**Kick-off: palletizing robot for the hire fleet**

Our customer rents packing-line equipment by the month. It wants a floor-standing palletizing robot, complete with gripper, that stacks cartons on pallets. Units go from site to site, are set up by people who don't know them, and get knocked. We plan for 300 a year. This is a mid-priced machine: cost matters, but so do repairs between hires.

**Work**
- Payload: 180 kg at the tool flange, gripper included.
- Rows of closed cartons, 1.2 x 0.4 m and up to 120 kg; also single cartons of 0.4 x 0.3 m and up to 20 kg.
- Loads stay level and can be turned to suit the stacking pattern.
- Reach: 2.6 m from the machine's centre, with the top of the load 1.2 m above the floor.
- At 2.0 m from the centre, it handles load tops from 0.4 to 2.4 m above the floor.
- Conveyors and pallets may stand anywhere in a 300° arc.
- A full load, 2.4 m out, gets to the opposite side in 4 s. Duty is two shifts a day.

**Site**
- Footprint on the concrete: 1.2 m square at most.
- Supply: 400 V three-phase for 18.3 kW of drives, and air at 0.6 MPa.
- Dusty halls with some splashing: IP54 for drives, bearings and connectors.
- The site provides the fence and the control cabinet.

**Interfaces and handling**
- Tool flange to ISO 9409-1-125-6-M10, so that the customer's other grippers fit.
- No single lift above 1,500 kg, on forks of 120 x 50 mm.
- A power cut must not drop the load.
- After three months in store without mains, the robot still knows its position.
- An overrun at any axis may cost a cheap part, but not a main one.

The designer's answer:

**What the brief comes down to**

Three cases size the machine: 180 kg held far out, the same load slewed through half a turn, and a careless user driving an axis into its end. Two shifts a day mean that steady loads must stay within rated torque, not peak.

**Design decisions**

1. **A linkage arm, not a gantry or a lift column.** A gantry over a 2.6 m radius spans more than 5 m and would be rebuilt at each hire. A column with a sliding arm needs 2 m of exposed guide in carton dust. I choose a slewing turret, a 1,140 mm lower arm and a 1,300 mm forearm. Both arm motors sit at the shoulder, and a 470 mm crank with a parallel rod drives the forearm.

2. **Rods keep the load level.** A powered wrist would have to hold 180 x 9.81 x 0.235 = 415 N m and would add its own mass at the arm's tip. Two levelling rods and a triangle at the elbow do it without a motor. The elbow is kept between 25° and 155°, and J2 and J3 have end stops, so no loop comes closer than 22° to flat in the working range. Only the vertical tool axis needs a drive at the tip.

3. **A pedestal makes the stacking height.** On the floor, the arm would reach a load top of only 1.8 m at 2.0 m out. A 1,200 mm stand raises the range there to 0.3–3.0 m. A longer arm would load the shoulder and the slewing joint more. The stand is of 100 x 6 mm square tube with three tiers of rails. Its feet cover 1,020 mm square.

4. **Three equal motors and two equal reducers.** One spare 5.5 kW motor serves J1, J2 or J3. The 1.8 kW tool motor brings the total to 18.3 kW.

| Axis | Needed | Available, rated / peak |
|---|---|---|
| J1 slew | 180 x 2.4² x 1.5 rad/s² = 1.6 kN m for the payload, plus the arm, whose share is still to be worked out | 3.1 / 7.8 kN m |
| J2 lower arm | about 5.5 kN m leaning fully forward (estimate), less 3.7 from the balancer | 4.9 / 12.25 kN m |
| J3 forearm | about 3.6 kN m with the forearm level (estimate) | 4.9 / 12.25 kN m |
| J4 tool | turning a 120 kg row, about 20 kg m² with the gripper: 0.2 kN m at 10 rad/s² | 0.6 / 1.5 kN m |

5. **A spring balancer at J2.** Without it, the static load exceeds the reducer's rating. Two nested springs pull about 15.5 kN at full lean on a 239 mm lever: 3.7 kN m. A gas spring would be smaller, but it needs its pressure checked between hires.

6. **Pivots sized for the crank's worst pull.** At J3's peak, with the elbow open, the drive rod carries 12.25 / (0.47 x sin 22°) = 70 kN. It pulls 36 mm beside the crank's lug. The pin is 60 mm in the lug and 50 mm in the bearings, which gives about 120 MPa at the lug and 130 MPa at the journal's step, in quenched and tempered 42CrMo4 and without the notch. The step's inner corner is drawn sharp: it needs a radius, and its fatigue strength must be worked out before release. Rod eyes run on pairs of tapered roller bearings behind lip seals, and shims set their preload.

7. **Cables up the middle.** A harness along the outside would be torn off in a rental yard. J1's reducer is hollow, and ten lines rise through an 80 mm bore. Over about 0.85 m between clamps, ±170° is 200° of twist a metre, which calls for torsion cable. J4's cables run inside the arm. Short loops stay exposed at the motors, above the elbow and at the wrist. The gripper's air and signals pass a rotary union, so nothing winds up there.

8. **Suction, not jaws.** Jaws need a gap beside each row and a new setting for each carton. Two foam-faced bars, 1,116 mm long, grip a full row with 162 cells. Each is 24 x 31 mm with rounded corners and holds 736 mm² x 0.06 MPa = 44 N, so 7,100 N in all. With 150 kg, 6 m/s² sideways and friction 0.5, the need is 1,470 + 900 / 0.5 = 3,270 N. That leaves a factor of two. Under a single carton most cells stay open; the draught shuts a small flap in each.

9. **Stops that spare the castings.** J2, J3 and the elbow land on replaceable buffers. J1 has a 50 mm steel pin, turned to 45 mm at its sleeved tip, which bends at its root in an overrun and is then renewed. Speed is limited so that the robot carries 4 kJ at most; the pin should absorb about 8 kJ, still to be tested.

**Making, at 300 a year**

- Turret, base, arms, wrist, crank, rods and motor plates: sand-cast ductile iron with 1.5° draft and 3 mm of machining stock. The volume pays for patterns, and hollow sections need no welding jigs.
- Balancer head and collar: cast steel, because they are welded to the tube.
- Pedestal: sawn tube and laser-cut plate in S235, welded. Its top won't be flat enough for the base, so four loose pads are each milled to the height measured at their corner.
- Pivot pins: turned 42CrMo4, ground where bearings and seals run.
- J1 gears: hobbed and case-hardened 16MnCr5.
- Gripper: extruded bars, sawn aluminium flats, cut foam and film.
- Bought: motors, reducers, bearings, seals, polyurethane buffers, ejectors, valve, rotary union, connectors.

**Assembly and service**

1. Weld, drill and paint the pedestal; fit the pads; bolt down the base with eight M20 screws.
2. Build J1's gearing into the upturned turret, lower it, and screw it on from below.
3. Fit the cable tube and J1's motor.
4. Lower the crank, then the lower arm, between the cheeks. Their reducers and motors go in from outside.
5. Hang the forearm, then fit the drive rod, the wrist and the levelling rods.
6. Push the preloaded balancer onto its pins with the arm upright. Two M10 jack screws hold its length, and serve again for removal.
7. Add harness and gripper, grease, and set zero at the reamed gauge holes.

**Check against the brief**

| Target | Verdict |
|---|---|
| 180 kg payload | Static torques stay within the ratings, on estimated casting weights; torque over a work cycle to be tested |
| Row of 120 kg | To be tested: in a centred row of four 30 kg cartons, each end carton covers 36 cells. A row 5 mm off centre leaves one end carton 36 - 6 = 30, rated 30 kg, with nothing to spare; cells across a joint leak. Bars 40 mm and three cells shorter at each end would leave it only 24 |
| Single carton, 20 kg | 36 cells covered, rated 36 kg; air loss through the open cells to be tested |
| Level and turned | Met: rods as long as their arms, 1,140 and 1,300 mm, and ±360° at J4 |
| Reach 2.6 m at 1.2 m height | Met: 2.88 m |
| 0.4–2.4 m at 2.0 m out | Met: 0.3–3.0 m |
| 300° arc | Met: 340° |
| Half turn in 4 s | 3.2 s at 80°/s and 1.5 rad/s²; to be tested |
| Two shifts a day | Not shown: the life of reducers, pivot pins, pivot bearings and balancer springs must be calculated for the work cycle |
| Footprint 1.2 m | Met: 1.02 m |
| Set-up by newcomers | Open: plugs are keyed and pins locate the base, but the stand needs twelve M20 chemical anchors at each site. The brief doesn't have the site provide them, so the customer must be asked, and their load calculated |
| Supply | Met: 400 V, 18.3 kW of motors, air at 0.6 MPa |
| IP54 | Designed in for motors, gearing, pivots and the outside of the connectors; to be tested. The connectors' backs lie in the open base and need sealed covers, which aren't in the model yet |
| Tool flange | Met: six M10 on a 125 mm circle, 80 mm pilot; the 10 mm dowel is fixed in our gripper's hub and leaves with it; fixed in the flange, it would keep out grippers without a hole for it |
| Lift under 1,500 kg | Arm and pedestal are lifted separately, about 1,100 and 360 kg; both are estimates, to be weighed |
| 120 x 50 mm forks | Met: pockets 130 x 80 mm clear on the arm; the pedestal is lifted under its rails |
| Power cut | Brakes hold the arm and the suction valve is open without current, but the grip lasts only as long as the site's air pressure; to be tested. Missed if the cut stops the compressor too, which would drop the load: an air reserve, still to be sized, must hold it until it has been lowered on the brakes from outside the fence, with a battery to release them, as they open only with current. Neither this nor the elbow's earlier stop, called for below, is drawn yet, and release waits for them |
| Three months in store | To be tested: a fresh cell of 2.6 Ah lasts 108 days at 1 mA, a thin margin in a cold store, so it is renewed before each long one, with the encoders powered meanwhile |
| Overrun | Missed with the elbow folded: the long gripper can touch turret or pedestal, which can cost a main part, and only programmed zones prevent it. The elbow's inner stop must end the fold sooner, at an angle to be worked out for every turn of J4 with the 1,116 mm bars. It must still let the elbow fold to 74° for loads 2.0 m out, where the wrist comes within 2,000 - 280 - 235 = 1,485 mm of the shoulder. The rest is to be tested: the capacities of buffers and stop pin are estimates; J4 has no stop, and nothing winds up there |
| Mid-range cost | Not costed; castings and bought parts must be priced before release |

**Trade-offs, and one open point**

- J1 could slew at 115°/s, but a full load far out is held to 80°/s, for the grip and the stop.
- Ending the elbow's fold sooner costs reach close to the stand.
- Not accepted, but open until the air reserve is sized and drawn: if the air fails, check valves and flaps merely slow the loss of vacuum, so the load must be set down at once.
- The hollow arms and the base are open to dust.
- The pads belong to one pedestal and must be measured again if it is swapped.

design.py (build123d, millimetres) builds the pieces and their assembly, and ends with product, the parts list, where each made piece names the folder of its shop programs. Its other words: bodies: what moves as one, the first standing still; joins: how the copies of a body hold; joints: a tree, each at 0 in the pose drawn; loops: pins that close a linkage; couples: gears, screws, belts and cables; springs: their two ends; cables: drawn only; order: each copy with the way it comes from, and how far; show: about six seconds of the product at work; stands: false if it is held, hung or bolted down; mounted: what a wall, door or bench holds; yearly: how many are made in a year; spec: the ratings, loads, sizes and flows of such a product; drives: what moves each axis; tools: tool points with their payload; unit: two parts of one bought reducer or screw. Part 1 of 5:

FILE: design.py
"""Four-axis palletizing robot, 180 kg, on a welded pedestal, with a twin-bar vacuum gripper."""

import math
from functools import cache

from build123d import *


def polar(r, angle, about=(0, 0)):
    return (about[0] + r * math.cos(math.radians(angle)), about[1] + r * math.sin(math.radians(angle)))


def ring(circle, count, start=0):
    return [polar(circle / 2, start + 360 * k / count) for k in range(count)]


def corners(x, y):
    return [(x, y), (-x, y), (-x, -y), (x, -y)]


# Links are drawn in the plane of the arm: x and y in that plane, z along the pivots, toward the balancer's side.
# An outline is a row of circles (x, y, r) with a belt round them; a negative r is a hollow curve.

# ---- Axes and pose
PEDESTAL_H = 1200
BASE_H = 185
SHOULDER = (-280, 450)  # J2 and J3, from J1 at the turret's underside
ARM_L, FOREARM_L, CRANK_L = 1140, 1300, 470
ARM_ANGLE, FOREARM_ANGLE, TAIL_ANGLE, GRIPPER_ANGLE = 92, 10, -3, -11
FRONT_LEVER = polar(330, 132)
REAR_LEVER = polar(400, 28)
BALANCER_LEVER = 240
J4_OFFSET, WRIST_DROP = 235, 120
J1_RANGE, J2_RANGE, J3_RANGE, J4_RANGE = (-170, 170), (-42, 83), (-30, 100), (-360, 360)

# ---- Foundry and machining
DRAFT, MOULD_DRAFT, STOCK, BLEND, LEAD_IN, PLAY, CORE_PRINT = 1.5, 1, 3, 2.5, 1, 0.02, 70
SEAT_FIT, JOURNAL_FIT, PIN_PLAY, PILOT_PLAY = 0.04, 0.03, 0.02, 0.06  # ISO 286: bearing seats P7, the gear's journal n6, pivot pins g6, large pilots H7/h7
PITCH = {3: 0.5, 4: 0.7, 5: 0.8, 6: 1, 8: 1.25, 10: 1.5, 12: 1.75, 16: 2, 20: 2.5}  # ISO 261
TAP_DRILL = {3: 2.5, 4: 3.3, 5: 4.2, 6: 5, 8: 6.8, 10: 8.5, 12: 10.2, 16: 14, 20: 17.5}
CLEAR = {3: 3.4, 4: 4.5, 5: 5.5, 6: 6.6, 8: 9, 10: 11, 12: 13.5, 16: 17.5, 20: 22}  # ISO 273
HEAD = {3: 5.5, 4: 7, 5: 8.5, 6: 10, 8: 13, 10: 16, 12: 18, 16: 24, 20: 30}  # ISO 4762
SINK = {5: 10, 6: 11, 8: 15, 10: 18, 12: 20, 16: 26}  # counterbores
THREAD = {4: 10, 5: 13, 6: 14, 8: 18, 10: 22, 12: 26, 16: 32}  # depth of a blind thread
DRILL_POINT, PRESS, RUN = 140, 0.08, 0.1
SLOT_PLAY, SLOT_FLOAT, SLOT_ROOM, SLOT_LEAD = 0.04, 0.5, 2, 0.3  # a clocking dowel's slot: play across it, float each way along it, room under the dowel, lead-in
ZERO_D, ZERO_DEPTH = 10, 12  # each axis has a reamed hole on either side of its joint, for the mastering gauge

# ---- Pivots: an eye with two tapered roller bearings, beside one lug or between two
EYE_W, EYE_R, LUG_T, LUG_R, GAP = 64, 55, 40, 58, 8
PIVOT = dict(journal=50, seat=80, width=20, shank=60, seal=8, relief=70, flange=104, flange_t=16, circle=82, screw=8)  # ISO 355 32010
ELBOW_PIVOT = dict(journal=70, seat=110, width=25, shank=80, seal=10, relief=96, flange=140, flange_t=18, circle=114, screw=10)  # ISO 355 32014
PIVOT_SCREWS = 6
END_PLATE_T, END_BRIM, END_SCREW, END_SINK = 14, (88, 4), 12, 27
SEAT_DEPTH = PIVOT["seal"] + 1 + PIVOT["width"]
END_SHIM, SHIM, SHIM_PLAY = (40, 50), 0.5, 0.2  # shims lie under a flange or an end plate, and are picked in steps of 0.05 to set the preload of each pair
# The elbow's shims are picked to spread its fork by 0.3, which is more than the balancer's pull ever opens it.
LONG_JOURNAL = EYE_W - 2 * (PIVOT["seal"] + 1) - SHIM
TAIL_SPIGOT_D, TAIL_SPIGOT_L = END_SHIM[0], 30  # the tail's pin carries both cones, and a screw draws its spigot into a sleeve in the far cheek, which ties the fork shut

# ---- Planes of the links, from the middle of the arm
FOREARM_FACE = EYE_W / 2 + GAP + LUG_T
WRIST_FACE = FOREARM_FACE + GAP + LUG_T
ELBOW_FACE = 145
CRANK_Z = -(EYE_W / 2 + GAP + LUG_T / 2)
LEVEL_ROD_Z = -(WRIST_FACE + GAP + EYE_W / 2)
CHEEK_FACE = -LEVEL_ROD_Z + EYE_W / 2 + GAP
TRIANGLE_Z = -(CHEEK_FACE + LUG_T / 2)
HUB_FACE = 100
BALANCER_Z = 280

# ---- Bought reducers, from the output face toward the motor
RV320C = dict(body=380, flange=440, flange_z=(55, 85), case_z=(10, 105), length=105, carrier=320, bore=132, spigot=200,
              case_holes=ring(410, 16, 11.25), case_screw=12, out_holes=ring(260, 12, 15), out_screw=16, dowel=(12, 30), dowel_at=polar(130, 60),
              crank=104, crank_d=28, planet=83, sun=124, planet_z=(107, 123), posts=(210, 288, 52), o_ring=(386, 3), ratio=35.61)
RV500N = dict(body=280, flange=325, flange_z=(108, 133), case_z=(8, 133), length=120, carrier=230, bore=58, spigot=90,
              case_holes=ring(304, 24, 7.5), case_screw=12, out_screw=16, dowel=(12, 30), dowel_at=polar(78, 60),
              out_holes=[polar(r, a + side * b) for a in (60, 180, 300) for side in (-1, 1) for r, b in ((92, 8.5), (92, 25.5), (64, 12.5))],  # their friction holds 23 kN m; the dowel clocks the link
              crank=54, crank_d=26, planet=74, sun=33, planet_z=(4, 20), posts=(104, 208, 66), o_ring=(262, 3), ratio=192.75)
RV60N = dict(body=152, flange=183, flange_z=(30, 52), case_z=(8, 68), length=66, carrier=126, bore=36, spigot=60,
             case_holes=ring(168, 12, 15), case_screw=8, out_holes=[polar(52, a + b) for a in (60, 180, 300) for b in (-15, 15)], out_screw=10, dowel=(8, 16), dowel_at=polar(40, 60),
             crank=31, crank_d=14, planet=42, sun=19, planet_z=(2, 11), posts=(84, 114, 52), o_ring=(154, 1.5), ratio=81)
SPIGOT_H, SPIGOT_SEAT = 5, 6
CASE_PILOT, SUN_TOP, SUN_FLANGE, SUN_PILOT, SUN_BORE = 240, 140, 170, 110, 96
SUN_HOLES = ring(150, 6)
CARRIER_O_RING, HUB_O_RING, TUBE_O_RING = (208, 3), (94, 3), (85, 3)
GEAR_SET_SCREW_AT = 12

# ---- Bought servo motors, from the flange face; faces to IEC 60072
BIG_MOTOR = dict(square=176, flange_t=20, spigot=114.3, spigot_h=3.2, circle=200, screw=12, shaft=35, shaft_l=79, key=10,
                 length=270, cap=130, cap_l=50, power_z=225, power=32, o_ring=(122, 3), set_screw=(8, 8), bolt=(6, 8))
SMALL_MOTOR = dict(square=130, flange_t=12, spigot=110, spigot_h=6, circle=145, screw=8, shaft=22, shaft_l=55, key=6,
                   length=170, cap=100, cap_l=42, power_z=142, power=23, o_ring=(116, 2), set_screw=(4, 5), bolt=(4, 8))
SIGNAL_SOCKET, SOCKET_H = 20, 22
MOTOR_SEAL_W, MOTOR_SEAL_Z = 6, 3  # a lip seal in each flange keeps the gearing's grease out of winding and brake

# ---- Pedestal
STAND_W, TUBE, TUBE_WALL, TUBE_R, VENT = 800, 100, 6, 12, 6
PLATE_T, PAD_T, TOP_W, TOP_HOLE = 20, 10, 820, 300
PAD_W, PAD_AT = 150, 228
FOOT_W, FOOT_R, ANCHOR_AT, ANCHOR_D = 320, 20, 120, 22
GUSSET_W, GUSSET_H, GUSSET_T, GUSSET_NOSE = 95, 130, 10, 12
LEG_AT = (STAND_W - TUBE) / 2
LEG_L = PEDESTAL_H - PAD_T - 2 * PLATE_T
RAIL_L = STAND_W - 2 * TUBE
RAIL_TOPS = (320, 740, PLATE_T + LEG_L)
ANCHOR_HOLES = [(ANCHOR_AT, ANCHOR_AT), (-ANCHOR_AT, ANCHOR_AT), (ANCHOR_AT, -ANCHOR_AT)]

# ---- Base
BASE_W, BASE_R, BASE_FLANGE, BASE_SEAT, BASE_PARTING = 600, 60, 40, 37, 4
BASE_BOLT, BOLT_SEAT_D = (265, 190), 42
BASE_BOLTS = corners(*BASE_BOLT) + corners(*BASE_BOLT[::-1])
BASE_DOWEL_D, BASE_DOWEL_AT, LOCATING_HEAD, LOCATING_SHANK = 16, 252, 22, (12, 12)  # DIN 6321, one round and one relieved
BASE_DOWELS = [(BASE_DOWEL_AT, BASE_DOWEL_AT), (-BASE_DOWEL_AT, -BASE_DOWEL_AT)]
BARREL_R, FLARE_R, FLARE_H, BASE_WALL, DECK_T, DECK_FACE = 205, 243, 90, 18, 35, 300
FLARE_RIBS, FLARE_RIB_W, FLARE_RIB_R, FLARE_RIB_H, FLARE_RIB_EDGE = 12, 26, 250, 104, 8
SUMP, DRAIN_AT = (184, 12), (-82, 0)  # J1's grease leaves under the reducer
TUNNEL_END, TUNNEL_W, TUNNEL_H, TUNNEL_WALL = 560, 260, 160, 14
HATCH_X, HATCH, HATCH_PLATE, HATCH_THREAD = 500, (56, 192), (96, 224, 4), 11
HATCH_GASKET_T, HATCH_GAP = 1.5, 1  # a washer under each screw sets the gap
HATCH_SCREWS = [(HATCH_X + x, y) for x, y in corners(38, 101)]
SIDE_AT, SIDE_PLATE, SIDE_Y, SIDE_HOLE = (480, 72), (108, 100, 3), -125, 44
SIDE_SCREWS = corners(44, 40)
POST_ANGLE, POST_AT, POST, POST_W, POST_H = 126, 258, (214, 292), 32, 205
BUTTRESS_W, BUTTRESS_H, BUTTRESS_WALL, J1_ZERO_AT = (100, 64), 168, 24, 278  # at its foot and at its shoulder
BATTERY_AT, BATTERY_BOX, BATTERY_WALL, BATTERY_LID_H = (92, -272), (104, 50, 56), 3, 54
BATTERY_SCREWS, LID_SCREWS, LID_LIP, LID_SKIRT, PILOT_HOLE = [(-39, 8), (39, -10)], (-20, 20), 12, 1.8, 2.3
LEAD_D, LEAD_Y, LEAD_Z = 12.2, -5, 45
BOARD, BOARD_R, BOARD_HOLE, BOARD_AT, BOARD_POST = (58, 32, 1.6), 2, 3.2, -8, 12
BOARD_SCREWS, CELL_SOCKET, LEAD_SOCKET = [(-24, -12), (24, 12)], (-24, 6), (24, -6)
CELL_AT, CELL, CELL_POCKET = (33, 6), (14.5, 50.5), 22  # IEC ER14505
GLAND_AT, GLAND_SEAT, EARTH_AT = (385, 100), 24, (HATCH_X, 0)
SOCKET_AT, SOCKET_CUT, SOCKET_SCREWS, AIR_INLET = 50, (35, 60), corners(16, 41.5), 20  # size 10B housing
CABLE_TUBE = dict(d=90, ground=89.8, bore=80, flange=140, flange_t=10, length=255, below=15)
CABLE_TUBE_SCREWS = ring(118, 4, 45)
LINER = dict(seat=81, depth=12, bore=72, mouth=84, brim=92, brim_t=6)
BUNDLE_R, BUNDLE = 25, [(14, 265), (7, 302), (14, 219), (7, 182), (14, 115), (7, 153), (10, 335), (7, 8), (12, 43), (7, 78)]  # power and encoder of J1 to J4, air, valve: diameter, and angle in the cable tube
PIPE_CLAMP, PIPE_CLAMP_BORE, PIPE_CLAMP_SCREWS, PIPE_CLAMP_THREAD, BUNDLE_GROMMETS = (121, 30, 93), 76, [(-47, 0), (47, 0)], 20, 3  # DIN 3015-1, group 7
PIPE_COVER_T, PIPE_NUT_T = 3, 8
BASE_CLAMP_X, TURRET_CLAMP_AT = 420, (-105, 145)  # the harness, of torsion cable for 360 degrees a metre, twists by 200 a metre between them

# ---- Turret, from J1 at its underside
CHEEK_R, CHEEK_IN, CHEEK_PAD, TURRET_HALF, TURRET_WALL, TURRET_BACK = 195, 130, 336, 202, 18, -62
TURRET_OUTLINE = [(*SHOULDER, CHEEK_R), (-520, 282, -66), (-428, 232, 26), (-318, 98, 40), (-205, 32, 26), (TURRET_BACK - 26, 32, 26), (TURRET_BACK - 110, 430, 110)]
FLOOR_L, FLOOR_HALF, FLOOR_R, FLOOR_T, FLOOR_RING = 240, 250, 305, 55, 446
CHAMBER_D, CHAMBER_H, DRUM_D, DRUM_H, NECK_D, NECK_H = 330, 88, 370, 106, 180, 130
CASE_SEAT = 22
GEAR_BEARING, TUBE_SEAL = (110, 140, 16), (90, 115, 12)  # ISO 15 6822; DIN 3760
GEAR_SEATS = ((GEAR_BEARING[1] + PLAY, 19), (126, 23), (TUBE_SEAL[1], 23 + TUBE_SEAL[2]), (100, NECK_H - CHAMBER_H + 2 * STOCK))
MODULE, GEAR_TEETH, PINION_TEETH, GEAR_W, BACKLASH = 2.5, 104, 24, 25, 0.15
PINION_W, PINION_L, PINION_HUB, KEYWAY, PINION_WASHER = 31, 104, 50, 20.8, (48, 6)  # DIN 6885 keyway
J1_MOTOR_ANGLE, J1_MOTOR_Y, PINION_WAY, MOTOR_PAD, MOTOR_PAD_T = 72, 160, 76, 180, 38
J1_MOTOR = polar(MODULE * (GEAR_TEETH + PINION_TEETH) / 2, J1_MOTOR_ANGLE)  # x, z
STOP_ANGLE, STOP_AT, BUFFER_D, BUFFER_H, BUFFER_Z, BUFFER_STUD = 227.5, 245, 50, 25, 30, (10, 18)
SHELF_T, OVERRUN = 36, 1  # every buffer but the elbow's folding one is met one degree beyond the range
# J2's back buffer lies level under the shoulder. The loaded arm brings 1.2 kJ at full speed, which takes 32 mm and 80 kN; the brake stops the rotor
BACK_STOP_ANGLE, BACK_STOP_AT, BACK_STOP_Z, BACK_BUFFER, BACK_STUD = 270, 199, 86, (80, 80), (12, 22)
# J3's upper buffer sits on a horn of the far cheek, and a spur on the crank meets it: the loaded forearm's 640 J take 20 mm and 65 kN
CATCH_ANGLE, CATCH_AT, CATCH_Z, CATCH_BUFFER, CATCH_PLATE_T, CATCH_SCREWS = 26, 197, -105, (100, 45, 60), 6, [(-30, 0), (30, 0)]
# J3's lower buffer is the same block, on a pad of the gear chamber's roof; the crank's lower edge lands flat on it
REST_SLANT, REST_SHIFT, REST_RIM = 12.3, -30, 2
HORN_OUTLINE, HORN_FOOT, HORN_IN, HORN_OUT = [(138, 66, 6), (241, 66, 6), (235, 77, 8), (96, 135, 20), (0, 0, -145)], (165, -15, 24), 47, 32  # from the shoulder, turned by CATCH_ANGLE
KNEE_X, KNEE_Y, KNEE_BLEND = SHOULDER[0] - BACK_BUFFER[1], (204, 295), 18  # a solid knee ties each cheek's ring to the shelf
FLANGE_FOOT, FLANGE_TAPER, FLANGE_BLEND = 42, 340, 40  # the near cheek's back flange thickens toward the gear chamber, and is blended into its roof
UNDER_RIB, UNDER_RIB_T, UNDER_RIBS = [(-336, 72, 8), (-300, 26, 12), (-232, 10, 6), (-232, 24, 6)], 16, (-130, 0, 130)
J2_ZERO, J3_ZERO = (178, 74), (178, FOREARM_ANGLE + TAIL_ANGLE)  # radius and angle from the shoulder
WINDOW_Y, WINDOW = 165, (200, 66)
CABLE_SLOT_AT, CABLE_SLOT = (-200, 160), (110, 44)  # a power plug passes
SLOT_LANES = [(7, -32), (14, -10), (14, 12), (7, 32)]  # cable, height in the slot; the far slot has the first two
GROMMET_T, GROMMET_GRIP = 8, 1
RATING_PLATE, RATING_PLATE_AT = (52, 44, 0.5), (-116, 167)
BALANCER_LUG = polar(BALANCER_LEVER, ARM_ANGLE, SHOULDER)
ANCHOR_PIN = (SHOULDER[0] + REAR_LEVER[0], SHOULDER[1] + REAR_LEVER[1])
ANCHOR_FOOT = (38, 435)
ANCHOR_SCREWS, ANCHOR_DOWELS, ANCHOR_DOWEL_D, ANCHOR_DOWEL_DEPTH = corners(56, 35), [(-56, 0), (56, 0)], 12, 20  # one dowel in a hole and one in a slot
ANCHOR_WALL = [(-120, 60, 20), (120, 60, 20), (100, 475, 30), (-120, 475, 30)]
ANCHOR_WINDOW = [(18, 175, 52), (18, 285, 52)]
ANCHOR_PAD, ANCHOR_PAD_T, ANCHOR_SEAT = (164, 122), 34, 12
# J1's stop pin is of ductile steel: in an overrun it bends at about 110 kN, takes up 8 kJ, and is then renewed.
# The controller lets the robot carry 4 kJ
STOP_PIN_D, STOP_PIN_L, STOP_NECK, STOP_SOCKET, STOP_BOSS, STOP_SLEEVE = 50, 100, (45, 43), 85, (78, 100), (55, 40)
STOP_PIN = polar(POST_AT, 180 - POST_ANGLE)  # x, z
FORK_BAR, FORK_BAR_Y, FORK_SCREWS, SHORT_THREAD = (400, 50, 20), 28, (-95, -40, 40, 95), 23
POCKET, POCKET_WALL, POCKET_L, POCKET_AT, POCKET_Y = (150, 100), 10, 60, 160, 5
GREASE_D, GREASE_THREAD, TURRET_GREASE = 10, 12, (140, 20)  # grease goes in on the motor's side of each reducer and out on the other
PLATE_D, PLATE_RIM, PLATE_BOSS, PLATE_H, PLATE_BORE, PLATE_THREAD = 332, 22, 256, 27, 70, 20
PLATE_PILOT, PLATE_GREASE = CASE_PILOT - PILOT_PLAY, (0, -106)

# ---- Lower arm, from J2
ARM_WALL, ARM_EDGE, ARM_HUB_R, ARM_HUB_T, ARM_HUB_PAD, EAR_R, EAR_BOSS = 11, 20, 155, 50, 244, 95, 170
ARM_OUTLINE = [(0, 0, ARM_HUB_R), (250, -390, -300), (ARM_L, 0, EAR_R), (880, 10, 100), (215, 410, -300)]
ARM_WIDTHS = [(-200, 96), (170, 96), (330, 107), (640, 107), (880, 142), (1300, 142)]
ARM_HOLES, ARM_HOLE_D = (410, 593, 776), 92
HUB_WELL, GALLERY_ANGLES, GALLERY_DEPTH, GALLERY_R, GALLERY_MOUTH = (76, 40), (260, 120), 33, 135, 14  # a well in each hub takes the reducer's spent grease, and a gallery lets it out
GALLERY_L = GALLERY_R - HUB_WELL[0] / 2 + 5
HUB_TAPER, HUB_TAPER_R, ARM_INNER_EDGE = (110, 290), 150, 8  # the hub is solid out to the rim, and runs out into the side wall between these heights
CRANK_RECESS, CRANK_RECESS_Z = [(-200, -200, 40), (385, -200, 40), (155, 200, 40), (-200, 200, 40)], -30
RAMP_ANGLE, RAMP_AT, RAMP_R, RECESS_WALL, RECESS_HOLE = 30, 187, 40, 14, 200  # the recess rises to the far wall at 45 degrees
HUB_WINDOW, HUB_WINDOW_R = [(220, 125), (260, 185), (275, 215), (275, 245), (220, 272)], 30  # for the cables: radius and angle
NOSE_ANGLE, NOSE_R, NOSE_FACE, NOSE_HALF = STOP_ANGLE - ARM_ANGLE - J2_RANGE[1] - OVERRUN, 285, 80, 62  # its face lands flat on the buffers
NOSE_OUTLINE = [(60, 100, 30), (310, 70, 30), (*polar(14, NOSE_ANGLE - 90, polar(NOSE_R - 14, NOSE_ANGLE)), 14), (*polar(40, NOSE_ANGLE + 90, polar(NOSE_R - NOSE_FACE, NOSE_ANGLE)), -40)]
NOSE_HOLLOW = [(112, 88, 10), (250, 80, 10), (180, 178, 8)]
HEEL_R, HEEL_W, HEEL_TOP, HEEL_ROOT = 236, 96, 124, 16  # meets J2's back buffer
LIP_AT, LIP_ANGLE, SLOPE_AT, SLOPE_ANGLE = (935, 92), 23, (930, -58), 10  # the fork's floor carries a buffer in front and one behind
FORK_WALL, FORK_CABLE_WAY = 12, (1010, -4, 84, 64)
ELBOW_BUFFER, ELBOW_BUFFER_SCREWS, BUFFER_PLATE_T = (130, 42, 16), [(-42, 0), (42, 0)], 3
ARM_LANES = [(10, 20), (7, 8), (12, -4), (7, -17)]  # J4 power, J4 encoder, air, valve: diameter and place across the arm
CLAMP, CLAMP_SHIFT, CLAMP_MIDDLE, CLAMP_SCREWS, CLAMP_GRIP, CLAMP_PLATE_T, CLAMP_THREAD = (75, 15, 20), 4, 2.5, [(-30.5, 0), (30.5, 0)], 0.3, 3, 10

# ---- Crank, rods, triangle
WEB_FAR, WEB_NEAR = 17, 24  # the crank's web is thicker toward the drive rod, which pulls beside it
CRANK_OUTLINE = [(0, 0, 135), (300, -30, 65), (CRANK_L, 0, LUG_R), (290, 165, -150)]
CRANK_POCKET, CRANK_POCKET_DEPTH, CRANK_POCKET_EDGE = [(0, 0, 123), (52, -75, 35), (52, 75, 35)], 15, 10  # lightens the back of the hub
SPUR_OUTLINE, SPUR_DEPTH = [(30, -100, 20), (178, -48, 14), (224, -40, -14), (236, -12, 12), (158, 22, -22), (78, 60, 22)], 66  # meets J3's upper buffer
DRIVE_ROD = dict(length=ARM_L, arch=58, depth=92, half=29, knee=170, rim=12, ribs=(180, 458, 730, 970))
FRONT_ROD = dict(length=FOREARM_L, arch=45, depth=64, half=22, knee=150, rim=10, ribs=(212, 504, 796, 1088))
REAR_ROD = dict(length=ARM_L, arch=45, depth=64, half=22, knee=150, rim=10, ribs=(212, 451, 689, 928))
ROD_WEB, ROD_RIB = 10, 14
TRIANGLE_OUTLINE = [(0, 0, 62), (*REAR_LEVER, LUG_R), (*FRONT_LEVER, LUG_R)]
TRIANGLE_WINDOW = [(8, 106, 28), (210, 176, 12), (-108, 208, 16)]

# ---- Forearm, from the elbow
TAIL_PIN = polar(CRANK_L, TAIL_ANGLE)
FOREARM_HALF, FOREARM_WALL, FOREARM_EDGE, TIP_R, ELBOW_HUB_R = 70, 9, 14, 60, 75
FOREARM_OUTLINE = [(-FOREARM_L, 0, TIP_R), (-250, -270, -300), (-118, -40, -45), (0, 0, ELBOW_HUB_R), (150, -70, -70), (*TAIL_PIN, TIP_R), (140, 45, 200), (-80, -555, 800)]
TAIL_FORK, CABLE_WAY, FOREARM_PORTS, POCKET_RELIEF = 250, 60, (10, -190), 4
WAY_EDGE, ELBOW_BEAD, TIP_BEADS = 20, [(-114, 8, 30), (112, -10, 28)], ([(36, -44, 17), (88, -46, 17)], [(36, 52, 17), (88, 66, 17)])  # each cable way has round corners and a bead across both ends
FOREARM_CLAMP_X, FOREARM_PRINT = -730, (84, 36)
PORT_Y = 238

# ---- Wrist, from its pivot
WRIST_R, WRIST_RING_R, WRIST_HALF, WRIST_WALL, WRIST_FLOOR, WRIST_RIM, WRIST_PAD = 103, 114, 124, 14, -70, 42, 162
WRIST_OUTLINE = [(0, 0, 62), (50, 250, -175), (*FRONT_LEVER, LUG_R), (-305, 190, 40), (-335, -92, 20), (-125, -72, 40)]
WRIST_WINDOW = [(-226, -8, 14), (-226, -32, 14), (-150, -30, 20), (-92, -18, 21)]
LUG_WINDOW = [(-232, 82, 14), (-130, 82, 14), (-212, 160, 14)]
WRIST_BORE, WRIST_GREASE, WRIST_LUG_STOCK = 100, (-J4_OFFSET, -90), 24
CROSS_WALL, CROSS_WALL_TOP, WINDOW_FLOOR = (-134, -112), 24, 104  # the wall ties the ears together; behind it the window is a recess
HOSE_CLAMP_Y, STAY_AT = -50, polar(102, 60)

# ---- Balancer, downward from its upper eye
CAN_D, CAN_WALL, CAN_TOP, CAN_END = 200, 6, 98, 785
CAN_BORE, CAN_SOCKET, CAN_MOUTH = 188.5, CAN_D + 1.5, 190  # cold-drawn tube, EN 10305-1; it is honed to H8 through the collar's mouth, after welding
HEAD_D, HEAD_TOP, HEAD_ROOF, HEAD_END, HEAD_BOSS = 216, 66, 86, 145, (64, 106)
COLLAR_W, COLLAR_R, COLLAR_H, COLLAR_FLAT, COLLAR_LEDGE = 214, 60, 65, 28, 20
COLLAR_SCREWS, COLLAR_THREAD = ring(224, 4, 45), 19
CAP_T, CAP_PILOT, CAP_BORE = 15, 5, 80
PULL_D, PULL_BORE, PULL_TOP, PULL_END = 59.7, 50, 130, 820
ROD_END_L, ROD_END_HEAD, ROD_THREAD, ROD_NUT = 40, 5, (30, 2), (46, 15)  # ISO 8675 M30 x 2
EYE_SHOULDER, EYE_STUD, THREAD_RELIEF = 56, 54, (27, 4)
GUIDE_D, GUIDE_BORE, GUIDE_L, GUIDE_STEP = 90, 84, 380, 10
SEAT_TOP, SEAT_D, SEAT_T, SEAT_BAND, SEAT_BUSH_D = 110, 184, 20, (176, 14), CAN_BORE - 3 * RUN
SEAT_VENT_D, SEAT_VENTS = 8, ring(131, 6)  # air and grease pass the seat between the two springs
RING_FLANGE, RING_NOSE, CLIP, WIPER = (92, 8), 8, (76.5, 2.5), (70, 7)  # DIN 471 80 x 2.5
OUTER_SPRING = dict(outer=180, wire=20, coils=14, free=790)  # guided by the can
INNER_SPRING = dict(outer=122, wire=14, coils=22, free=790)  # guided by the guide tube
SPRING_L = CAN_END - CAP_PILOT - SEAT_TOP - SEAT_T
JACK_HOLES = [(0, 78), (0, -78)]  # two M10 x 80 screws here push the seat off its stop, to fit or remove the balancer

# ---- Tool flange (ISO 9409-1-125-6-M10) and gripper
TOOL_D, TOOL_T, TOOL_PILOT, TOOL_HOLES, TOOL_DOWEL, TOOL_DOWEL_D = 160, 20, 80, ring(125, 6), polar(62.5, 30), 10
HUB_D, HUB_H, HUB_FLANGE, HUB_BORE, HUB_PILOT, HUB_HOLES = 100, 75, 15, 50, 60, ring(80, 6)
HUB_DOWEL, TOOL_DOWEL_L, DOWEL_DEPTH, DRAIN_WAY = (0, 40), 28, 12, 16
SWIVEL = dict(h=75, d=136, foot=124, foot_h=24, inlet_angle=250, inlet_at=80, inlets=(-18, -39), outlets=(-12, 20), outlet_y=76)  # ports: air, then cable
STAY_D, STAY_L, STAY_BUSH = 16, 160, (24, 10)
SPINE_TOP = -HUB_H - SWIVEL["h"]
SPINE, BEAM, BEAM_AT = (120, 680, 25), (330, 80, 25), 300
SPINE_SCREWS = [(x, y + s * BEAM_AT) for s in (-1, 1) for x, y in corners(35, 22)]
BAR_W, BAR_H, BAR_L, BAR_PITCH, BAR_WALL, BAR_SPINE = 110, 56, 1080, 220, 4, (58, 18)
BAR_SCREWS, BAR_PORTS, BAR_THREAD = corners(20, 22), corners(47, 20), 12
SUCTION = [(x, 40 * k) for x in (-33, 0, 33) for k in range(-13, 14)]  # an end carton of a row 5 mm off centre still covers 30 cells
SUCTION_D, FOAM_T, FOAM_CELL = 3, 20, (24, 31, 3)
FOIL_T, FLAP, FLAP_SLIT, FLAP_SEAT, FLAP_SHIFT = 0.2, (8, 17), 1.5, (22, 0.5), -5  # the draught through a cell that the load leaves open pulls its flap shut
FLAP_BLEED = 0.5  # once a shut cell is covered it empties through this hole, and its flap springs open
TAPE_T, TAPE_WINDOW = 0.2, 24  # the foil has no adhesive: a double-sided tape with a window round each flap holds it on the bar
END_CAP_T, END_CAP_RECESS = 18, (70, 22, 1.5)
GASKET_T, GASKET_SEAT, GASKET_PLAY = 1, (BAR_W - 2, BAR_H - 2, 0.8), 0.6
EJECTOR, EJECTOR_AT, EJECTOR_SCREWS, VACUUM_PORT, PORT_O_RING = (44, 180, 46), -130, [(0, -75), (0, 75)], 14, (18, 2)
SWITCH_AT, VALVE, VALVE_AT, VALVE_SCREWS, VALVE_INLET_Z = 220, (64, 70, 48), (0, 215), [(-24, 0), (24, 0)], 12
SUPPLY_PORTS, PORT_L = (19, 12), 12  # air, cable
EJECTOR_HOSES, VALVE_OUTLET_Y = [(8, 14), (6, 34)], -24  # suction and blow-off: diameter, and height of their ports

LOW = (Align.CENTER, Align.CENTER, Align.MIN)
HIGH = (Align.CENTER, Align.CENTER, Align.MAX)


# ---------------------------------------------------------------- Shapes that many pieces share

def belt(rows, inset=0):
    """The face inside a belt that runs counter-clockwise round circles (x, y, r)."""
    rows = [(Vector(x, y), r - inset) for x, y, r in rows]
    runs = []
    for (a, ra), (b, rb) in zip(rows, rows[1:] + rows[:1]):
        out = (b - a).normalized().rotate(Axis.Z, -math.degrees(math.acos((ra - rb) / (b - a).length)))
        runs.append((a + out * ra, b + out * rb))
    edges = []
    for (a, b), (c, _) in zip(runs, runs[1:] + runs[:1]):
        edges += [Edge.make_line(a, b), Edge.make_tangent_arc(b, b - a, c)]
    return Face(Wire(edges))


def box_rows(x0, y0, x1, y1, r):
    return [(x0 + r, y0 + r, r), (x1 - r, y0 + r, r), (x1 - r, y1 - r, r), (x0 + r, y1 - r, r)]


def slab(rows, up, down=None, edge=0, inset=0, angle=DRAFT):
    """A cast body: the outline at the parting z = 0, drafted both ways, with rounded edges."""
    halves = []
    for height in (up, -(up if down is None else down)):
        if height:
            half = Solid.extrude(belt(rows, inset), (0, 0, height))
            sides = [f for f in half.faces() if abs(f.normal_at().Z) < 0.5]
            half = half.draft(sides, Plane.XY if height > 0 else Plane.XY.reverse(), angle)
            halves.append(half.fillet(edge, half.faces().sort_by(Axis.Z)[-1 if height > 0 else 0].edges()) if edge else half)
    return halves[0].fuse(*halves[1:]) if halves[1:] else halves[0]


def prism(rows, z0, z1, inset=0):
    return Solid.extrude(belt(rows, inset), (0, 0, z1 - z0)).moved(Pos(0, 0, z0))


def turned(outline):
    """A solid of revolution about z from corners (diameter, z)."""
    return Solid.revolve(Face(Wire.make_polygon([(d / 2, 0, z) for d, z in outline])), 360, Axis.Z)


def boss(d, z0, z1):
    """A drafted cast boss from z0 to z1, d across at z1."""
    return turned([(0, z0), (d + 2 * abs(z1 - z0) * math.tan(math.radians(2 * DRAFT)), z0), (d, z1), (0, z1)])


def peg(d, z0, z1):
    return turned([(0, z0), (d, z0), (d, z1), (0, z1)])


def facing(x, y, z, side=1):
    """A place on a face that looks along +z (side 1) or -z (side -1)."""
    return Pos(x, y, z) * Rot(0 if side > 0 else 180, 0, 0)


def upright(x, y, z, side=1):
    """A place on a face that looks along +y (side 1) or -y (side -1)."""
    return Pos(x, y, z) * Rot(-90 * side, 0, 0)


def drill_point(d):
    return d / 2 / math.tan(math.radians(DRILL_POINT / 2))


def drill_depth(size, thread):
    return math.ceil(thread + 3 * PITCH[size])


def cut(tool, *points):
    """Takes the tool's shape out of the piece in hand, at each point of the places in force."""
    with Locations(*(points or [(0, 0)])):
        add(tool, mode=Mode.SUBTRACT)


def blend(body, radius=BLEND):
    """Adds a body to the casting in hand, and rounds the inside corner where the two meet."""
    add(body)
    fillet(edges(Select.NEW), radius)


def skim(d, stock=STOCK + 1):
    return peg(d, 0, stock)


def bore(*steps, lead=LEAD_IN, far_lead=0):
    """A bore of steps (diameter, depth) under a face, with a lead-in."""
    outline, top = [(0, 0), (steps[0][0] + 2 * lead, 0)], lead
    for d, depth in steps:
        outline += [(d, -top), (d, -depth)]
        top = depth
    if far_lead:
        outline[-1:] = [(d, far_lead - depth), (d + 2 * far_lead, -depth)]
    return turned(list(dict.fromkeys(outline)) + [(0, -top)])


def drilled(d, depth):
    return turned([(0, 0), (d, 0), (d, -depth), (0, -depth - drill_point(d))])


def tapped(size, thread=None):
    thread, core = thread or THREAD[size], TAP_DRILL[size]
    depth = drill_depth(size, thread)
    return turned([(0, 0), (size, 0), (size, -thread), (core, -thread), (core, -depth), (0, -depth - drill_point(core))])


def reamed(d, depth):
    """A blind hole for a dowel that goes this deep."""
    return turned([(0, 0), (d, 0), (d, -depth - 2), (d - 0.3, -depth - 2), (d - 0.3, -depth - 3), (0, -depth - 3 - drill_point(d - 0.3))])


def counterbored(size, depth):
    return bore((SINK[size], size + 0.5), (CLEAR[size], depth), lead=0)


def dowel_depth(rv):
    return rv["dowel"][1] // 2 - 1


def slot_rows(d, at):
    """The outline of a dowel's slot, which points at the middle of the joint."""
    r, angle = math.hypot(*at), math.degrees(math.atan2(at[1], at[0]))
    return [(*polar(r + side * SLOT_FLOAT, angle), (d + SLOT_PLAY) / 2) for side in (-1, 1)]


def cut_dowel_slot(d, at, depth):
    """A slot for a dowel that goes this deep: its flanks only clock the joint, which a pilot or another dowel locates."""
    cut(prism(slot_rows(d, at), -depth - SLOT_ROOM, 0))
    cut(slab(slot_rows(d, at), 0, SLOT_LEAD, inset=-SLOT_LEAD, angle=45))


def cut_carrier_slot(rv):
    """The slot for the dowel that clocks a link on a reducer's carrier."""
    cut_dowel_slot(rv["dowel"][0], rv["dowel_at"], dowel_depth(rv))


def bearing_seat(pivot, relief):
    depth = pivot["seal"] + 1 + pivot["width"]
    return bore((pivot["seat"] - SEAT_FIT, depth), (pivot["relief"], depth + relief))


def pin_holes(pivot):
    return ring(pivot["circle"], PIVOT_SCREWS)


def cut_eye(x, y):
    """Faces an eye and bores its two bearing seats."""
    with Locations(facing(x, y, EYE_W / 2), facing(x, y, -EYE_W / 2, -1)):
        cut(skim(PIVOT["flange"] + 22))
        cut(bearing_seat(PIVOT, EYE_W / 2 - SEAT_DEPTH + 1))


def cut_lug(place, pivot=PIVOT, depth=LUG_T + 2 * STOCK, stock=STOCK + 1):
    """Faces, bores and taps a lug for a flanged pin."""
    with Locations(place):
        cut(skim(pivot["flange"] + 22, stock))
        cut(bore((pivot["shank"], depth)))
        cut(tapped(pivot["screw"]), *pin_holes(pivot))


# ---------------------------------------------------------------- Castings: each as poured, then as machined

def stop_post():
    """J1's stop: a narrow head on a buttress that grows out of the barrel."""
    (inner, outer), head, (foot, shoulder) = POST, POST_W, BUTTRESS_W
    flank = [(foot / 2 - 8, 30, 8), (shoulder / 2 - 8, BUTTRESS_H - 8, 8), (head / 2 + 6.7, BUTTRESS_H + 8, -6), (head / 2 - 6, POST_H - 6, 6)]
    side = [(180, 30, 8), (outer - 6, 30, 8), (outer - 10, POST_H - 6, 6), (inner + 6, POST_H - 6, 6), (inner - 7, BASE_H + 4, -6), (190, BASE_H - 11, 8)]
    with BuildPart() as post:
        add(prism(flank + [(-t, z, r) for t, z, r in flank[::-1]], 150, 320).moved(Location(Plane.YZ)))
        add(prism(side, -foot, foot).moved(Rot(90, 0, 0)), mode=Mode.INTERSECT)
    return post.part


@cache
def base_skin():
    with BuildPart() as skin:
        with Locations((0, 0, BASE_PARTING)):
            add(slab(box_rows(-BASE_W / 2, -BASE_W / 2, BASE_W / 2, BASE_W / 2, BASE_R), BASE_FLANGE - BASE_PARTING, 0, edge=4))
            with PolarLocations(0, 4):  # feet
                add(slab(box_rows(BASE_W / 2 - PAD_W, BASE_W / 2 - PAD_W, BASE_W / 2 - 1, BASE_W / 2 - 1, BASE_R), 0, BASE_PARTING + STOCK))
            blend(slab(box_rows(100, -TUNNEL_W / 2, TUNNEL_END, TUNNEL_W / 2, 16), TUNNEL_H - BASE_PARTING - 2, 0, edge=6))
        with BuildSketch(Plane.XZ) as barrel:
            Polygon((0, 20), (FLARE_R + 1, 20), (FLARE_R, BASE_FLANGE + 4), (BARREL_R + 2, FLARE_H), (BARREL_R - 3, BASE_H + STOCK), (0, BASE_H + STOCK), align=None)
            fillet(barrel.vertices().filter_by_position(Axis.Y, FLARE_H - 1, FLARE_H + 1), 60)
            fillet(barrel.vertices().group_by(Axis.Y)[-1].sort_by(Axis.X)[-1], 2 * STOCK)
        revolve(axis=Axis.Z)
        fillet(edges(Select.NEW), BLEND)
        with Locations((HATCH_X, 0, TUNNEL_H - 10)):
            add(slab(box_rows(-HATCH_PLATE[0] / 2, -HATCH_PLATE[1] / 2, HATCH_PLATE[0] / 2, HATCH_PLATE[1] / 2, 8), 10 + STOCK, 0))
        with BuildPart(mode=Mode.PRIVATE) as rib:
            with Locations((0, 0, 30)):
                add(slab(box_rows(150, -FLARE_RIB_W / 2, 300, FLARE_RIB_W / 2, 4), FLARE_RIB_H, 0, angle=2 * DRAFT))
            add(prism([(160, 20, 5), (FLARE_RIB_R, 20, 5), (BARREL_R - 4, FLARE_RIB_H - 40, 40)], -50, 50).moved(Rot(90, 0, 0)), mode=Mode.INTERSECT)
            fillet([e for e in rib.edges() if abs(e.center().Y) > 5 and e.center().Z > BASE_FLANGE], FLARE_RIB_EDGE)
        with PolarLocations(0, FLARE_RIBS, 180 / FLARE_RIBS):
            add(rib.part)
        with Locations(Rot(0, 0, POST_ANGLE)):
            add(stop_post())
    return skin.part


@cache
def base_room():
    inside, roof = BARREL_R - BASE_WALL, BASE_H - DECK_T
    with BuildPart() as room:
        add(turned([(0, -50), (2 * inside + 50, -50), (2 * inside + 56, BASE_PARTING + 20), (2 * inside, FLARE_H - 10), (2 * inside - 4, roof - 10), (2 * inside - 24, roof + 2),
                    (DECK_FACE + 6, roof + 2), (DECK_FACE, roof - STOCK), (CABLE_TUBE["d"] - 2 * STOCK, roof - STOCK), (CABLE_TUBE["d"] - 2 * STOCK, BASE_H + 40), (0, BASE_H + 40)]))
        with BuildPart() as tunnel:
            add(prism(box_rows(120, -TUNNEL_W / 2 + TUNNEL_WALL + 6, TUNNEL_END - TUNNEL_WALL - 4, TUNNEL_W / 2 - TUNNEL_WALL - 6, 12), BASE_PARTING + TUNNEL_WALL, TUNNEL_H - TUNNEL_WALL - 6))
            fillet(tunnel.edges().filter_by(Plane.XY), 8)
        add(prism(box_rows(HATCH_X - HATCH[0] / 2, -HATCH[1] / 2, HATCH_X + HATCH[0] / 2, HATCH[1] / 2, 10), 100, TUNNEL_H + 40))
        with Locations(Rot(0, 0, POST_ANGLE) * Pos(0, 0, BASE_PARTING + 20)):  # the buttress is hollow
            half = BUTTRESS_W[0] / 2 - BUTTRESS_WALL
            add(slab(box_rows(140, -half, POST[1] - BUTTRESS_WALL, half, 20), BUTTRESS_H - 2 * BUTTRESS_WALL, 0, edge=5, angle=4 * DRAFT))
    return room.part


SIDE_FACE = upright(SIDE_AT[0], SIDE_Y, SIDE_AT[1], -1)
GLAND_FACE = upright(GLAND_AT[0], SIDE_Y, GLAND_AT[1], -1)
POST_TOP = Pos(*polar(J1_ZERO_AT, POST_ANGLE), POST_H)
BASE_CLAMP = Pos(BASE_CLAMP_X, 0, BASE_PARTING + TUNNEL_WALL) * Rot(0, 0, 90)


@cache
def base_casting():
    with BuildPart() as base:
        add(base_skin())
        cut(base_room())
        with Locations(SIDE_FACE):
            cut(prism(box_rows(-SIDE_PLATE[0] / 2 - 2, -SIDE_PLATE[1] / 2 - 2, SIDE_PLATE[0] / 2 + 2, SIDE_PLATE[1] / 2 + 2, 9), 0, 10))
            cut(peg(SIDE_HOLE, -25, 0))
        with Locations(GLAND_FACE):
            cut(skim(GLAND_SEAT, 10))
    return base.part


def make_base():
    with BuildPart() as base:
        add(base_casting())
        with Locations(facing(0, 0, 0, -1)):
            cut(skim(1.5 * BASE_W))
        with Locations(*[facing(*p, 0, -1) for p in BASE_DOWELS]):
            cut(bore((BASE_DOWEL_D, BASE_FLANGE + 1)))
        with Locations(facing(0, 0, BASE_H - DECK_T, -1)):
            cut(skim(DECK_FACE + 20))
            cut(bore((CABLE_TUBE["d"], DECK_T + 5)))
            cut(drilled(CLEAR[16], DECK_T + 5), *RV320C["out_holes"])
            cut(tapped(6), *CABLE_TUBE_SCREWS)
        with Locations((0, 0, BASE_H)):
            cut(skim(2 * BARREL_R + 4))
            cut(bore((RV320C["spigot"], SPIGOT_SEAT), SUMP))
            cut(peg(GREASE_D, -DECK_T, 0), DRAIN_AT)
            cut_carrier_slot(RV320C)
        with Locations(POST_TOP):
            cut(reamed(ZERO_D, ZERO_DEPTH))
        with Locations((0, 0, BASE_SEAT)):
            cut(skim(BOLT_SEAT_D), *BASE_BOLTS)
            cut(drilled(CLEAR[20], BASE_FLANGE), *BASE_BOLTS)
        with Locations((0, 0, BASE_FLANGE)):
            cut(tapped(5), *[(BATTERY_AT[0] + x, BATTERY_AT[1] + y) for x, y in BATTERY_SCREWS])
        with Locations((HATCH_X, 0, TUNNEL_H)):
            Box(HATCH_PLATE[0] + 10, HATCH_PLATE[1] + 10, 2 * STOCK, align=LOW, mode=Mode.SUBTRACT)
        with Locations((0, 0, TUNNEL_H)):
            cut(tapped(5, HATCH_THREAD), *HATCH_SCREWS)
        with Locations(SIDE_FACE):
            cut(peg(5, -25, 0), *SIDE_SCREWS)
        with Locations(GLAND_FACE):
            cut(peg(12, -25, 0))
        cut(peg(6, 0, BASE_FLANGE), EARTH_AT)
        with Locations(BASE_CLAMP):
            cut(peg(CLEAR[6], -TUNNEL_WALL - 1, 1), *PIPE_CLAMP_SCREWS)
    return base.part

# The shelf that carries the J2 buffers: z out of its face, x along it toward the shoulder.
SHELF = Location(Plane(origin=(*polar(BUFFER_H, STOP_ANGLE + 90, polar(STOP_AT, STOP_ANGLE, SHOULDER)), 0), x_dir=(*polar(1, STOP_ANGLE + 180), 0), z_dir=(*polar(1, STOP_ANGLE - 90), 0)))


def on_shelf(x, z):
    return tuple((SHELF * Pos(x, 0, z)).position)[:2]


J1_MOTOR_FACE = upright(J1_MOTOR[0], J1_MOTOR_Y, J1_MOTOR[1])
TURRET_PORT = upright(TURRET_GREASE[0], DRUM_H, TURRET_GREASE[1])
TURRET_CLAMP = upright(*TURRET_CLAMP_AT, 0) * Rot(0, 0, 90)
BACK_STOP = Pos(*SHOULDER) * Rot(0, 0, BACK_STOP_ANGLE) * upright(BACK_STOP_AT, -BACK_BUFFER[1], BACK_STOP_Z)
BACK_SEAT = [(-424, KNEE_Y[0] + 6, 6), *[(KNEE_X - 6, y, 6) for y in (KNEE_Y[0] + 6, KNEE_Y[1] - 6)], *[(*on_shelf(x, -6), 6) for x in (55, 0)]]
CATCH_FRAME = Pos(*SHOULDER) * Rot(0, 0, CATCH_ANGLE)
CRANK_CATCH = CATCH_FRAME * upright(CATCH_AT, CATCH_BUFFER[2], CATCH_Z, -1)
CRANK_LOW = Pos(*SHOULDER) * Rot(0, 0, FOREARM_ANGLE + TAIL_ANGLE + J3_RANGE[0] - OVERRUN) * Pos(CRANK_L, 0)
CRANK_STOP = CRANK_LOW * Rot(0, 0, REST_SLANT) * upright(REST_SHIFT, -LUG_R - CATCH_BUFFER[2], CRANK_Z)
TURRET_ZEROS = [(upright(-polar(J1_ZERO_AT, 180 - POST_ANGLE)[0], FLOOR_T, -polar(J1_ZERO_AT, POST_ANGLE)[1]), FLOOR_T),
                (facing(*polar(*J2_ZERO, SHOULDER), TURRET_HALF), TURRET_HALF - CHEEK_IN), (facing(*polar(*J3_ZERO, SHOULDER), -TURRET_HALF, -1), TURRET_HALF - CHEEK_IN)]  # place, length


def cheek_hollow(side, grow):
    """Between a cheek's ring, its knee and its back flange, with every corner rounded."""
    back, foot = TURRET_BACK - TURRET_WALL - 2 + grow, TURRET_BACK - FLANGE_FOOT + grow
    with BuildPart() as hollow:
        with BuildSketch(Plane.XY.offset(side * CHEEK_IN)):
            add(belt(TURRET_OUTLINE, TURRET_WALL + 2 - grow))
            with Locations(SHOULDER):
                Circle(CHEEK_R - 6 - grow, mode=Mode.SUBTRACT)
            with Locations((KNEE_X - grow, KNEE_Y[0] + grow)):
                Rectangle(CHEEK_R, 2 * CHEEK_R, align=(Align.MAX, Align.MIN), mode=Mode.SUBTRACT)
            if side > 0:
                Polygon((foot, 0), (0, 0), (0, FLANGE_TAPER), (back, FLANGE_TAPER), (foot, DRUM_H), align=None, mode=Mode.SUBTRACT)
            offset(amount=-KNEE_BLEND)
            offset(amount=KNEE_BLEND)
        extrude(amount=side * (TURRET_HALF - TURRET_WALL + grow - CHEEK_IN), dir=(0, 0, 1))
    return hollow.part


@cache
def turret_room(grow=0):
    """The open middle of the turret, between its cheeks and inside its tub."""
    shelf = [on_shelf(x, z) for x, z in ((-120, -grow), (35 - grow, -grow), (35 - grow, -42))]
    with BuildPart() as room:
        add(prism(TURRET_OUTLINE, -CHEEK_IN, CHEEK_IN, TURRET_WALL + 2 - grow))
        with Locations(SHELF):
            Box(76 - 2 * grow, 2 * TURRET_HALF, 2 * (SHELF_T - grow), mode=Mode.SUBTRACT)
        for side in (1, -1):
            add(cheek_hollow(side, grow))
        with BuildSketch(Plane.XY.offset(-CHEEK_IN - grow)):
            Polygon(*shelf, (-250, 140), (-250, FLOOR_T - 10), (20, FLOOR_T - 10), (20, 760), (-560, 760), align=None)
        extrude(amount=2 * (CHEEK_IN + grow))
    return room.part


def flange_blend():
    with BuildPart() as gusset:
        with BuildSketch(Plane.YZ):
            Polygon((-5, 5), (-5, -FLANGE_BLEND), (FLANGE_BLEND, -FLANGE_BLEND), (FLANGE_BLEND, 5), align=None)
            with Locations((FLANGE_BLEND - 1, 1 - FLANGE_BLEND)):
                Circle(FLANGE_BLEND, mode=Mode.SUBTRACT)
        extrude(amount=FLANGE_FOOT - 4)
    return gusset.part


def crank_rest():
    half_l, half_w = (size / 2 + REST_RIM for size in CATCH_BUFFER[:2])
    x, y, z = CRANK_STOP.position
    with BuildPart() as pad:
        with Locations(upright(x, y + half_w, z)):
            add(slab(box_rows(-half_l, -half_w, half_l, half_w, 8), 0, y + half_w - CHAMBER_H, angle=-DRAFT))
        split(bisect_by=Plane(CRANK_STOP), keep=Keep.BOTTOM)
    return pad.part


def gear_chamber():
    mouth, seat, seal = RV320C["body"] - 2 * STOCK, GEAR_BEARING[1] - 2 * STOCK, TUBE_SEAL[1] - 2 * STOCK
    return turned([(0, -CORE_PRINT), (mouth + 3, -CORE_PRINT), (mouth - 1, CASE_SEAT - STOCK), (CHAMBER_D + 3, CASE_SEAT - STOCK), (CHAMBER_D, CHAMBER_H - 6), (CHAMBER_D - 12, CHAMBER_H),
                   (GEAR_BEARING[1] + 30, CHAMBER_H), (GEAR_BEARING[1] + 24, CHAMBER_H - 2 * STOCK), (seat + 1, CHAMBER_H - 2 * STOCK), (seat, CHAMBER_H + 10),
                   (seal, CHAMBER_H + 14), (94, CHAMBER_H + 28), (91, NECK_H + CORE_PRINT), (0, NECK_H + CORE_PRINT)]).moved(upright(0, 0, 0))


def pinion_way():
    return turned([(0, 30 - J1_MOTOR_Y), (PINION_WAY, 30 - J1_MOTOR_Y), (PINION_WAY + 5, 10), (0, 10)]).moved(J1_MOTOR_FACE)


def cored_socket():  # for the stop pin
    mouth = STOP_PIN_D - 2 * STOCK
    return turned([(0, -2 * STOCK), (mouth, -2 * STOCK), (mouth - 3, STOP_SOCKET - STOCK), (0, STOP_SOCKET - STOCK)]).moved(upright(STOP_PIN[0], 0, STOP_PIN[1]))


@cache
def turret_casting():
    with BuildPart() as turret:
        add(slab(TURRET_OUTLINE, TURRET_HALF, edge=20))
        for side in (1, -1):
            with Locations(SHOULDER):
                blend(boss(CHEEK_PAD, side * (TURRET_HALF - 5), side * (CHEEK_FACE + STOCK)))
        with Locations((0, 0, CHEEK_FACE - LUG_T - 4)):  # balancer lug
            add(slab([(*BALANCER_LUG, LUG_R), (BALANCER_LUG[0] - 42, SHOULDER[1] + 168, 12), (BALANCER_LUG[0] + 50, SHOULDER[1] + 168, 12)], LUG_T - 3, 0, edge=3))
        with Locations(BALANCER_LUG):
            add(boss(PIVOT["flange"] + 2, CHEEK_FACE - 12, CHEEK_FACE + STOCK))
        cut(turret_room())
        add(prism(BACK_SEAT, BACK_STOP_Z - BACK_BUFFER[0] / 2 - 2, CHEEK_IN + 5))  # the near knee reaches inward as the back buffer's seat
        with Locations(CATCH_FRAME * Pos(0, 0, -CHEEK_IN)):
            add(prism(HORN_OUTLINE, 0, HORN_IN))
            add(slab([HORN_FOOT, *HORN_OUTLINE[1:-1]], 0, HORN_OUT, edge=4))
        with Locations((TURRET_BACK - FLANGE_FOOT, DRUM_H, CHEEK_IN)):
            add(flange_blend())
        with Locations(*[(0, 0, z) for z in UNDER_RIBS]):
            add(slab(UNDER_RIB, UNDER_RIB_T / 2, edge=3))
        add(slab(box_rows(-FLOOR_L, -20, FLOOR_L, FLOOR_T + 7, 10), FLOOR_HALF + STOCK) & peg(2 * FLOOR_R, 2, FLOOR_T).moved(upright(0, 0, 0)))
        with Locations(upright(0, 0, 0, -1)):  # pads for the reducer and the stop pin
            add(boss(FLOOR_RING, -5, STOCK))
            with Locations(STOP_PIN):
                add(boss(STOP_PIN_D + 15, -5, STOCK))
        with Locations(upright(STOP_PIN[0], 0, STOP_PIN[1])):
            add(boss(STOP_BOSS[0], FLOOR_T - 5, STOP_BOSS[1]))
        add(crank_rest())
        with Locations(TURRET_CLAMP):
            add(slab(box_rows(-PIPE_CLAMP[0] / 2 - 2, -PIPE_CLAMP[1] / 2, PIPE_CLAMP[0] / 2 + 2, PIPE_CLAMP[1] / 2, 8), 0, TURRET_CLAMP_AT[1] - DRUM_H + 5, angle=-DRAFT))
        with Locations(upright(0, 0, 0)):  # gear chamber
            add(turned([(0, 30), (DRUM_D + 24, 30), (DRUM_D + 24, FLOOR_T - 2), (DRUM_D + 2, FLOOR_T + 12), (DRUM_D, DRUM_H - 12), (DRUM_D - 24, DRUM_H), (NECK_D + 16, DRUM_H), (NECK_D + 1, DRUM_H + 8), (NECK_D, NECK_H), (0, NECK_H)]))
        with Locations(J1_MOTOR_FACE):
            add(turned([(0, 30 - J1_MOTOR_Y), (140, 30 - J1_MOTOR_Y), (136, -52), (170, -30), (0, -30)]))
            add(prism(box_rows(-MOTOR_PAD / 2, -MOTOR_PAD / 2, MOTOR_PAD / 2, MOTOR_PAD / 2, 18), -MOTOR_PAD_T, STOCK))
        with Locations(Pos(0, 0, 28 - TURRET_HALF)):  # wall for the levelling anchor
            add(slab(ANCHOR_WALL, 0, 27, edge=4))
            cut(slab(ANCHOR_WINDOW, 0, 28, angle=-2 * DRAFT))
        with Locations((*ANCHOR_FOOT, ANCHOR_PAD_T - CHEEK_FACE)):
            blend(slab(box_rows(-ANCHOR_PAD[0] / 2, -ANCHOR_PAD[1] / 2, ANCHOR_PAD[0] / 2, ANCHOR_PAD[1] / 2, 20), 0, ANCHOR_PAD_T + STOCK))
        cut(gear_chamber())
        cut(pinion_way())
        cut(cored_socket())
        cut(peg(RV500N["body"] - 2 * STOCK, -FLOOR_HALF, FLOOR_HALF), SHOULDER)
        cut(peg(PIVOT["shank"] - 2 * STOCK, CHEEK_IN + 20, FLOOR_HALF), BALANCER_LUG)
        with BuildSketch(Plane.YZ.offset(-330)):
            with Locations((WINDOW_Y, 0)):
                SlotOverall(*WINDOW, rotation=90)
        extrude(amount=-150, mode=Mode.SUBTRACT)
        with BuildSketch():
            with Locations(CABLE_SLOT_AT):
                SlotOverall(*CABLE_SLOT, rotation=90)
        extrude(amount=FLOOR_HALF, both=True, mode=Mode.SUBTRACT)
    return turret.part


def make_turret():
    with BuildPart() as turret:
        add(turret_casting())
        with Locations(upright(0, 0, 0, -1)):
            cut(skim(3 * FLOOR_L))
            cut(bore((RV320C["body"], CASE_SEAT)))
            cut(tapped(12), *RV320C["case_holes"])
            cut(bore((STOP_PIN_D + RUN, STOP_SOCKET), (CLEAR[12], STOP_BOSS[1])), STOP_PIN)
        with Locations(upright(0, CHAMBER_H - STOCK, 0, -1)):
            cut(skim(GEAR_BEARING[1] + 40))
            cut(bore(*GEAR_SEATS))
        with Locations(J1_MOTOR_FACE):
            Box(MOTOR_PAD + 10, MOTOR_PAD + 10, 2 * STOCK, align=LOW, mode=Mode.SUBTRACT)
            cut(bore((BIG_MOTOR["spigot"], SPIGOT_SEAT)))
            cut(tapped(12, SHORT_THREAD), *ring(BIG_MOTOR["circle"], 4, 45))
        for side in (1, -1):
            with Locations(facing(*SHOULDER, side * CHEEK_FACE, side)):
                cut(skim(CHEEK_PAD + 8))
                cut(bore((RV500N["body"], CHEEK_FACE - CHEEK_IN + 1)))
                cut(tapped(12), *RV500N["case_holes"])
            with Locations(facing(0, FORK_BAR_Y, side * FLOOR_HALF, side)):
                Box(2 * FLOOR_L + 10, 2 * FLOOR_T, 2 * STOCK, align=LOW, mode=Mode.SUBTRACT)
                cut(tapped(12, SHORT_THREAD), *[(x, 0) for x in FORK_SCREWS])
        cut_lug(facing(*BALANCER_LUG, CHEEK_FACE))
        with Locations(facing(*ANCHOR_FOOT, -CHEEK_FACE, -1)):
            Box(ANCHOR_PAD[0] + 10, ANCHOR_PAD[1] + 10, 2 * STOCK, align=LOW, mode=Mode.SUBTRACT)
            cut(peg(12, -ANCHOR_PAD_T - 1, 0), *ANCHOR_SCREWS)
            cut(peg(ANCHOR_DOWEL_D, -ANCHOR_PAD_T - 1, 0), *ANCHOR_DOWELS)
        with Locations(SHELF):
            cut(tapped(10), (0, BUFFER_Z), (0, -BUFFER_Z))
        with Locations(BACK_STOP):
            cut(tapped(BACK_STUD[0]))
        with Locations(CRANK_CATCH, CRANK_STOP):
            cut(tapped(8), *CATCH_SCREWS)
        with Locations(TURRET_CLAMP):
            cut(tapped(6, PIPE_CLAMP_THREAD), *PIPE_CLAMP_SCREWS)
        with Locations(TURRET_PORT):
            cut(peg(GREASE_D, CHAMBER_H - DRUM_H - 1, 0))
        for place, length in TURRET_ZEROS:
            with Locations(place):
                cut(peg(ZERO_D, -length - 1, 1))
    return turret.part


@cache
def motor_plate_casting():
    with BuildPart() as plate:
        add(boss(PLATE_D, -STOCK, PLATE_RIM))
        blend(boss(PLATE_BOSS, 0, PLATE_H + STOCK))
        add(boss(CASE_PILOT + 2 * STOCK, 0, -SPIGOT_H))
        cut(peg(PLATE_BORE, -20, 40))
    return plate.part


def make_motor_plate():
    with BuildPart() as plate:
        add(motor_plate_casting())
        cut(turned([(PLATE_D + 20, 0), (PLATE_PILOT, 0), (PLATE_PILOT, LEAD_IN - SPIGOT_H), (PLATE_PILOT - 4 * LEAD_IN, -LEAD_IN - SPIGOT_H), (PLATE_D + 20, -LEAD_IN - SPIGOT_H)]))
        with Locations((0, 0, PLATE_H)):
            cut(skim(PLATE_BOSS + 10))
            cut(bore((BIG_MOTOR["spigot"], SPIGOT_SEAT)))
            cut(tapped(12, PLATE_THREAD), *ring(BIG_MOTOR["circle"], 4, 45))
            cut(peg(GREASE_D, -40, 0), PLATE_GREASE)
        with Locations((0, 0, PLATE_RIM)):
            cut(counterbored(12, PLATE_RIM + 1), *RV500N["case_holes"])
    return plate.part
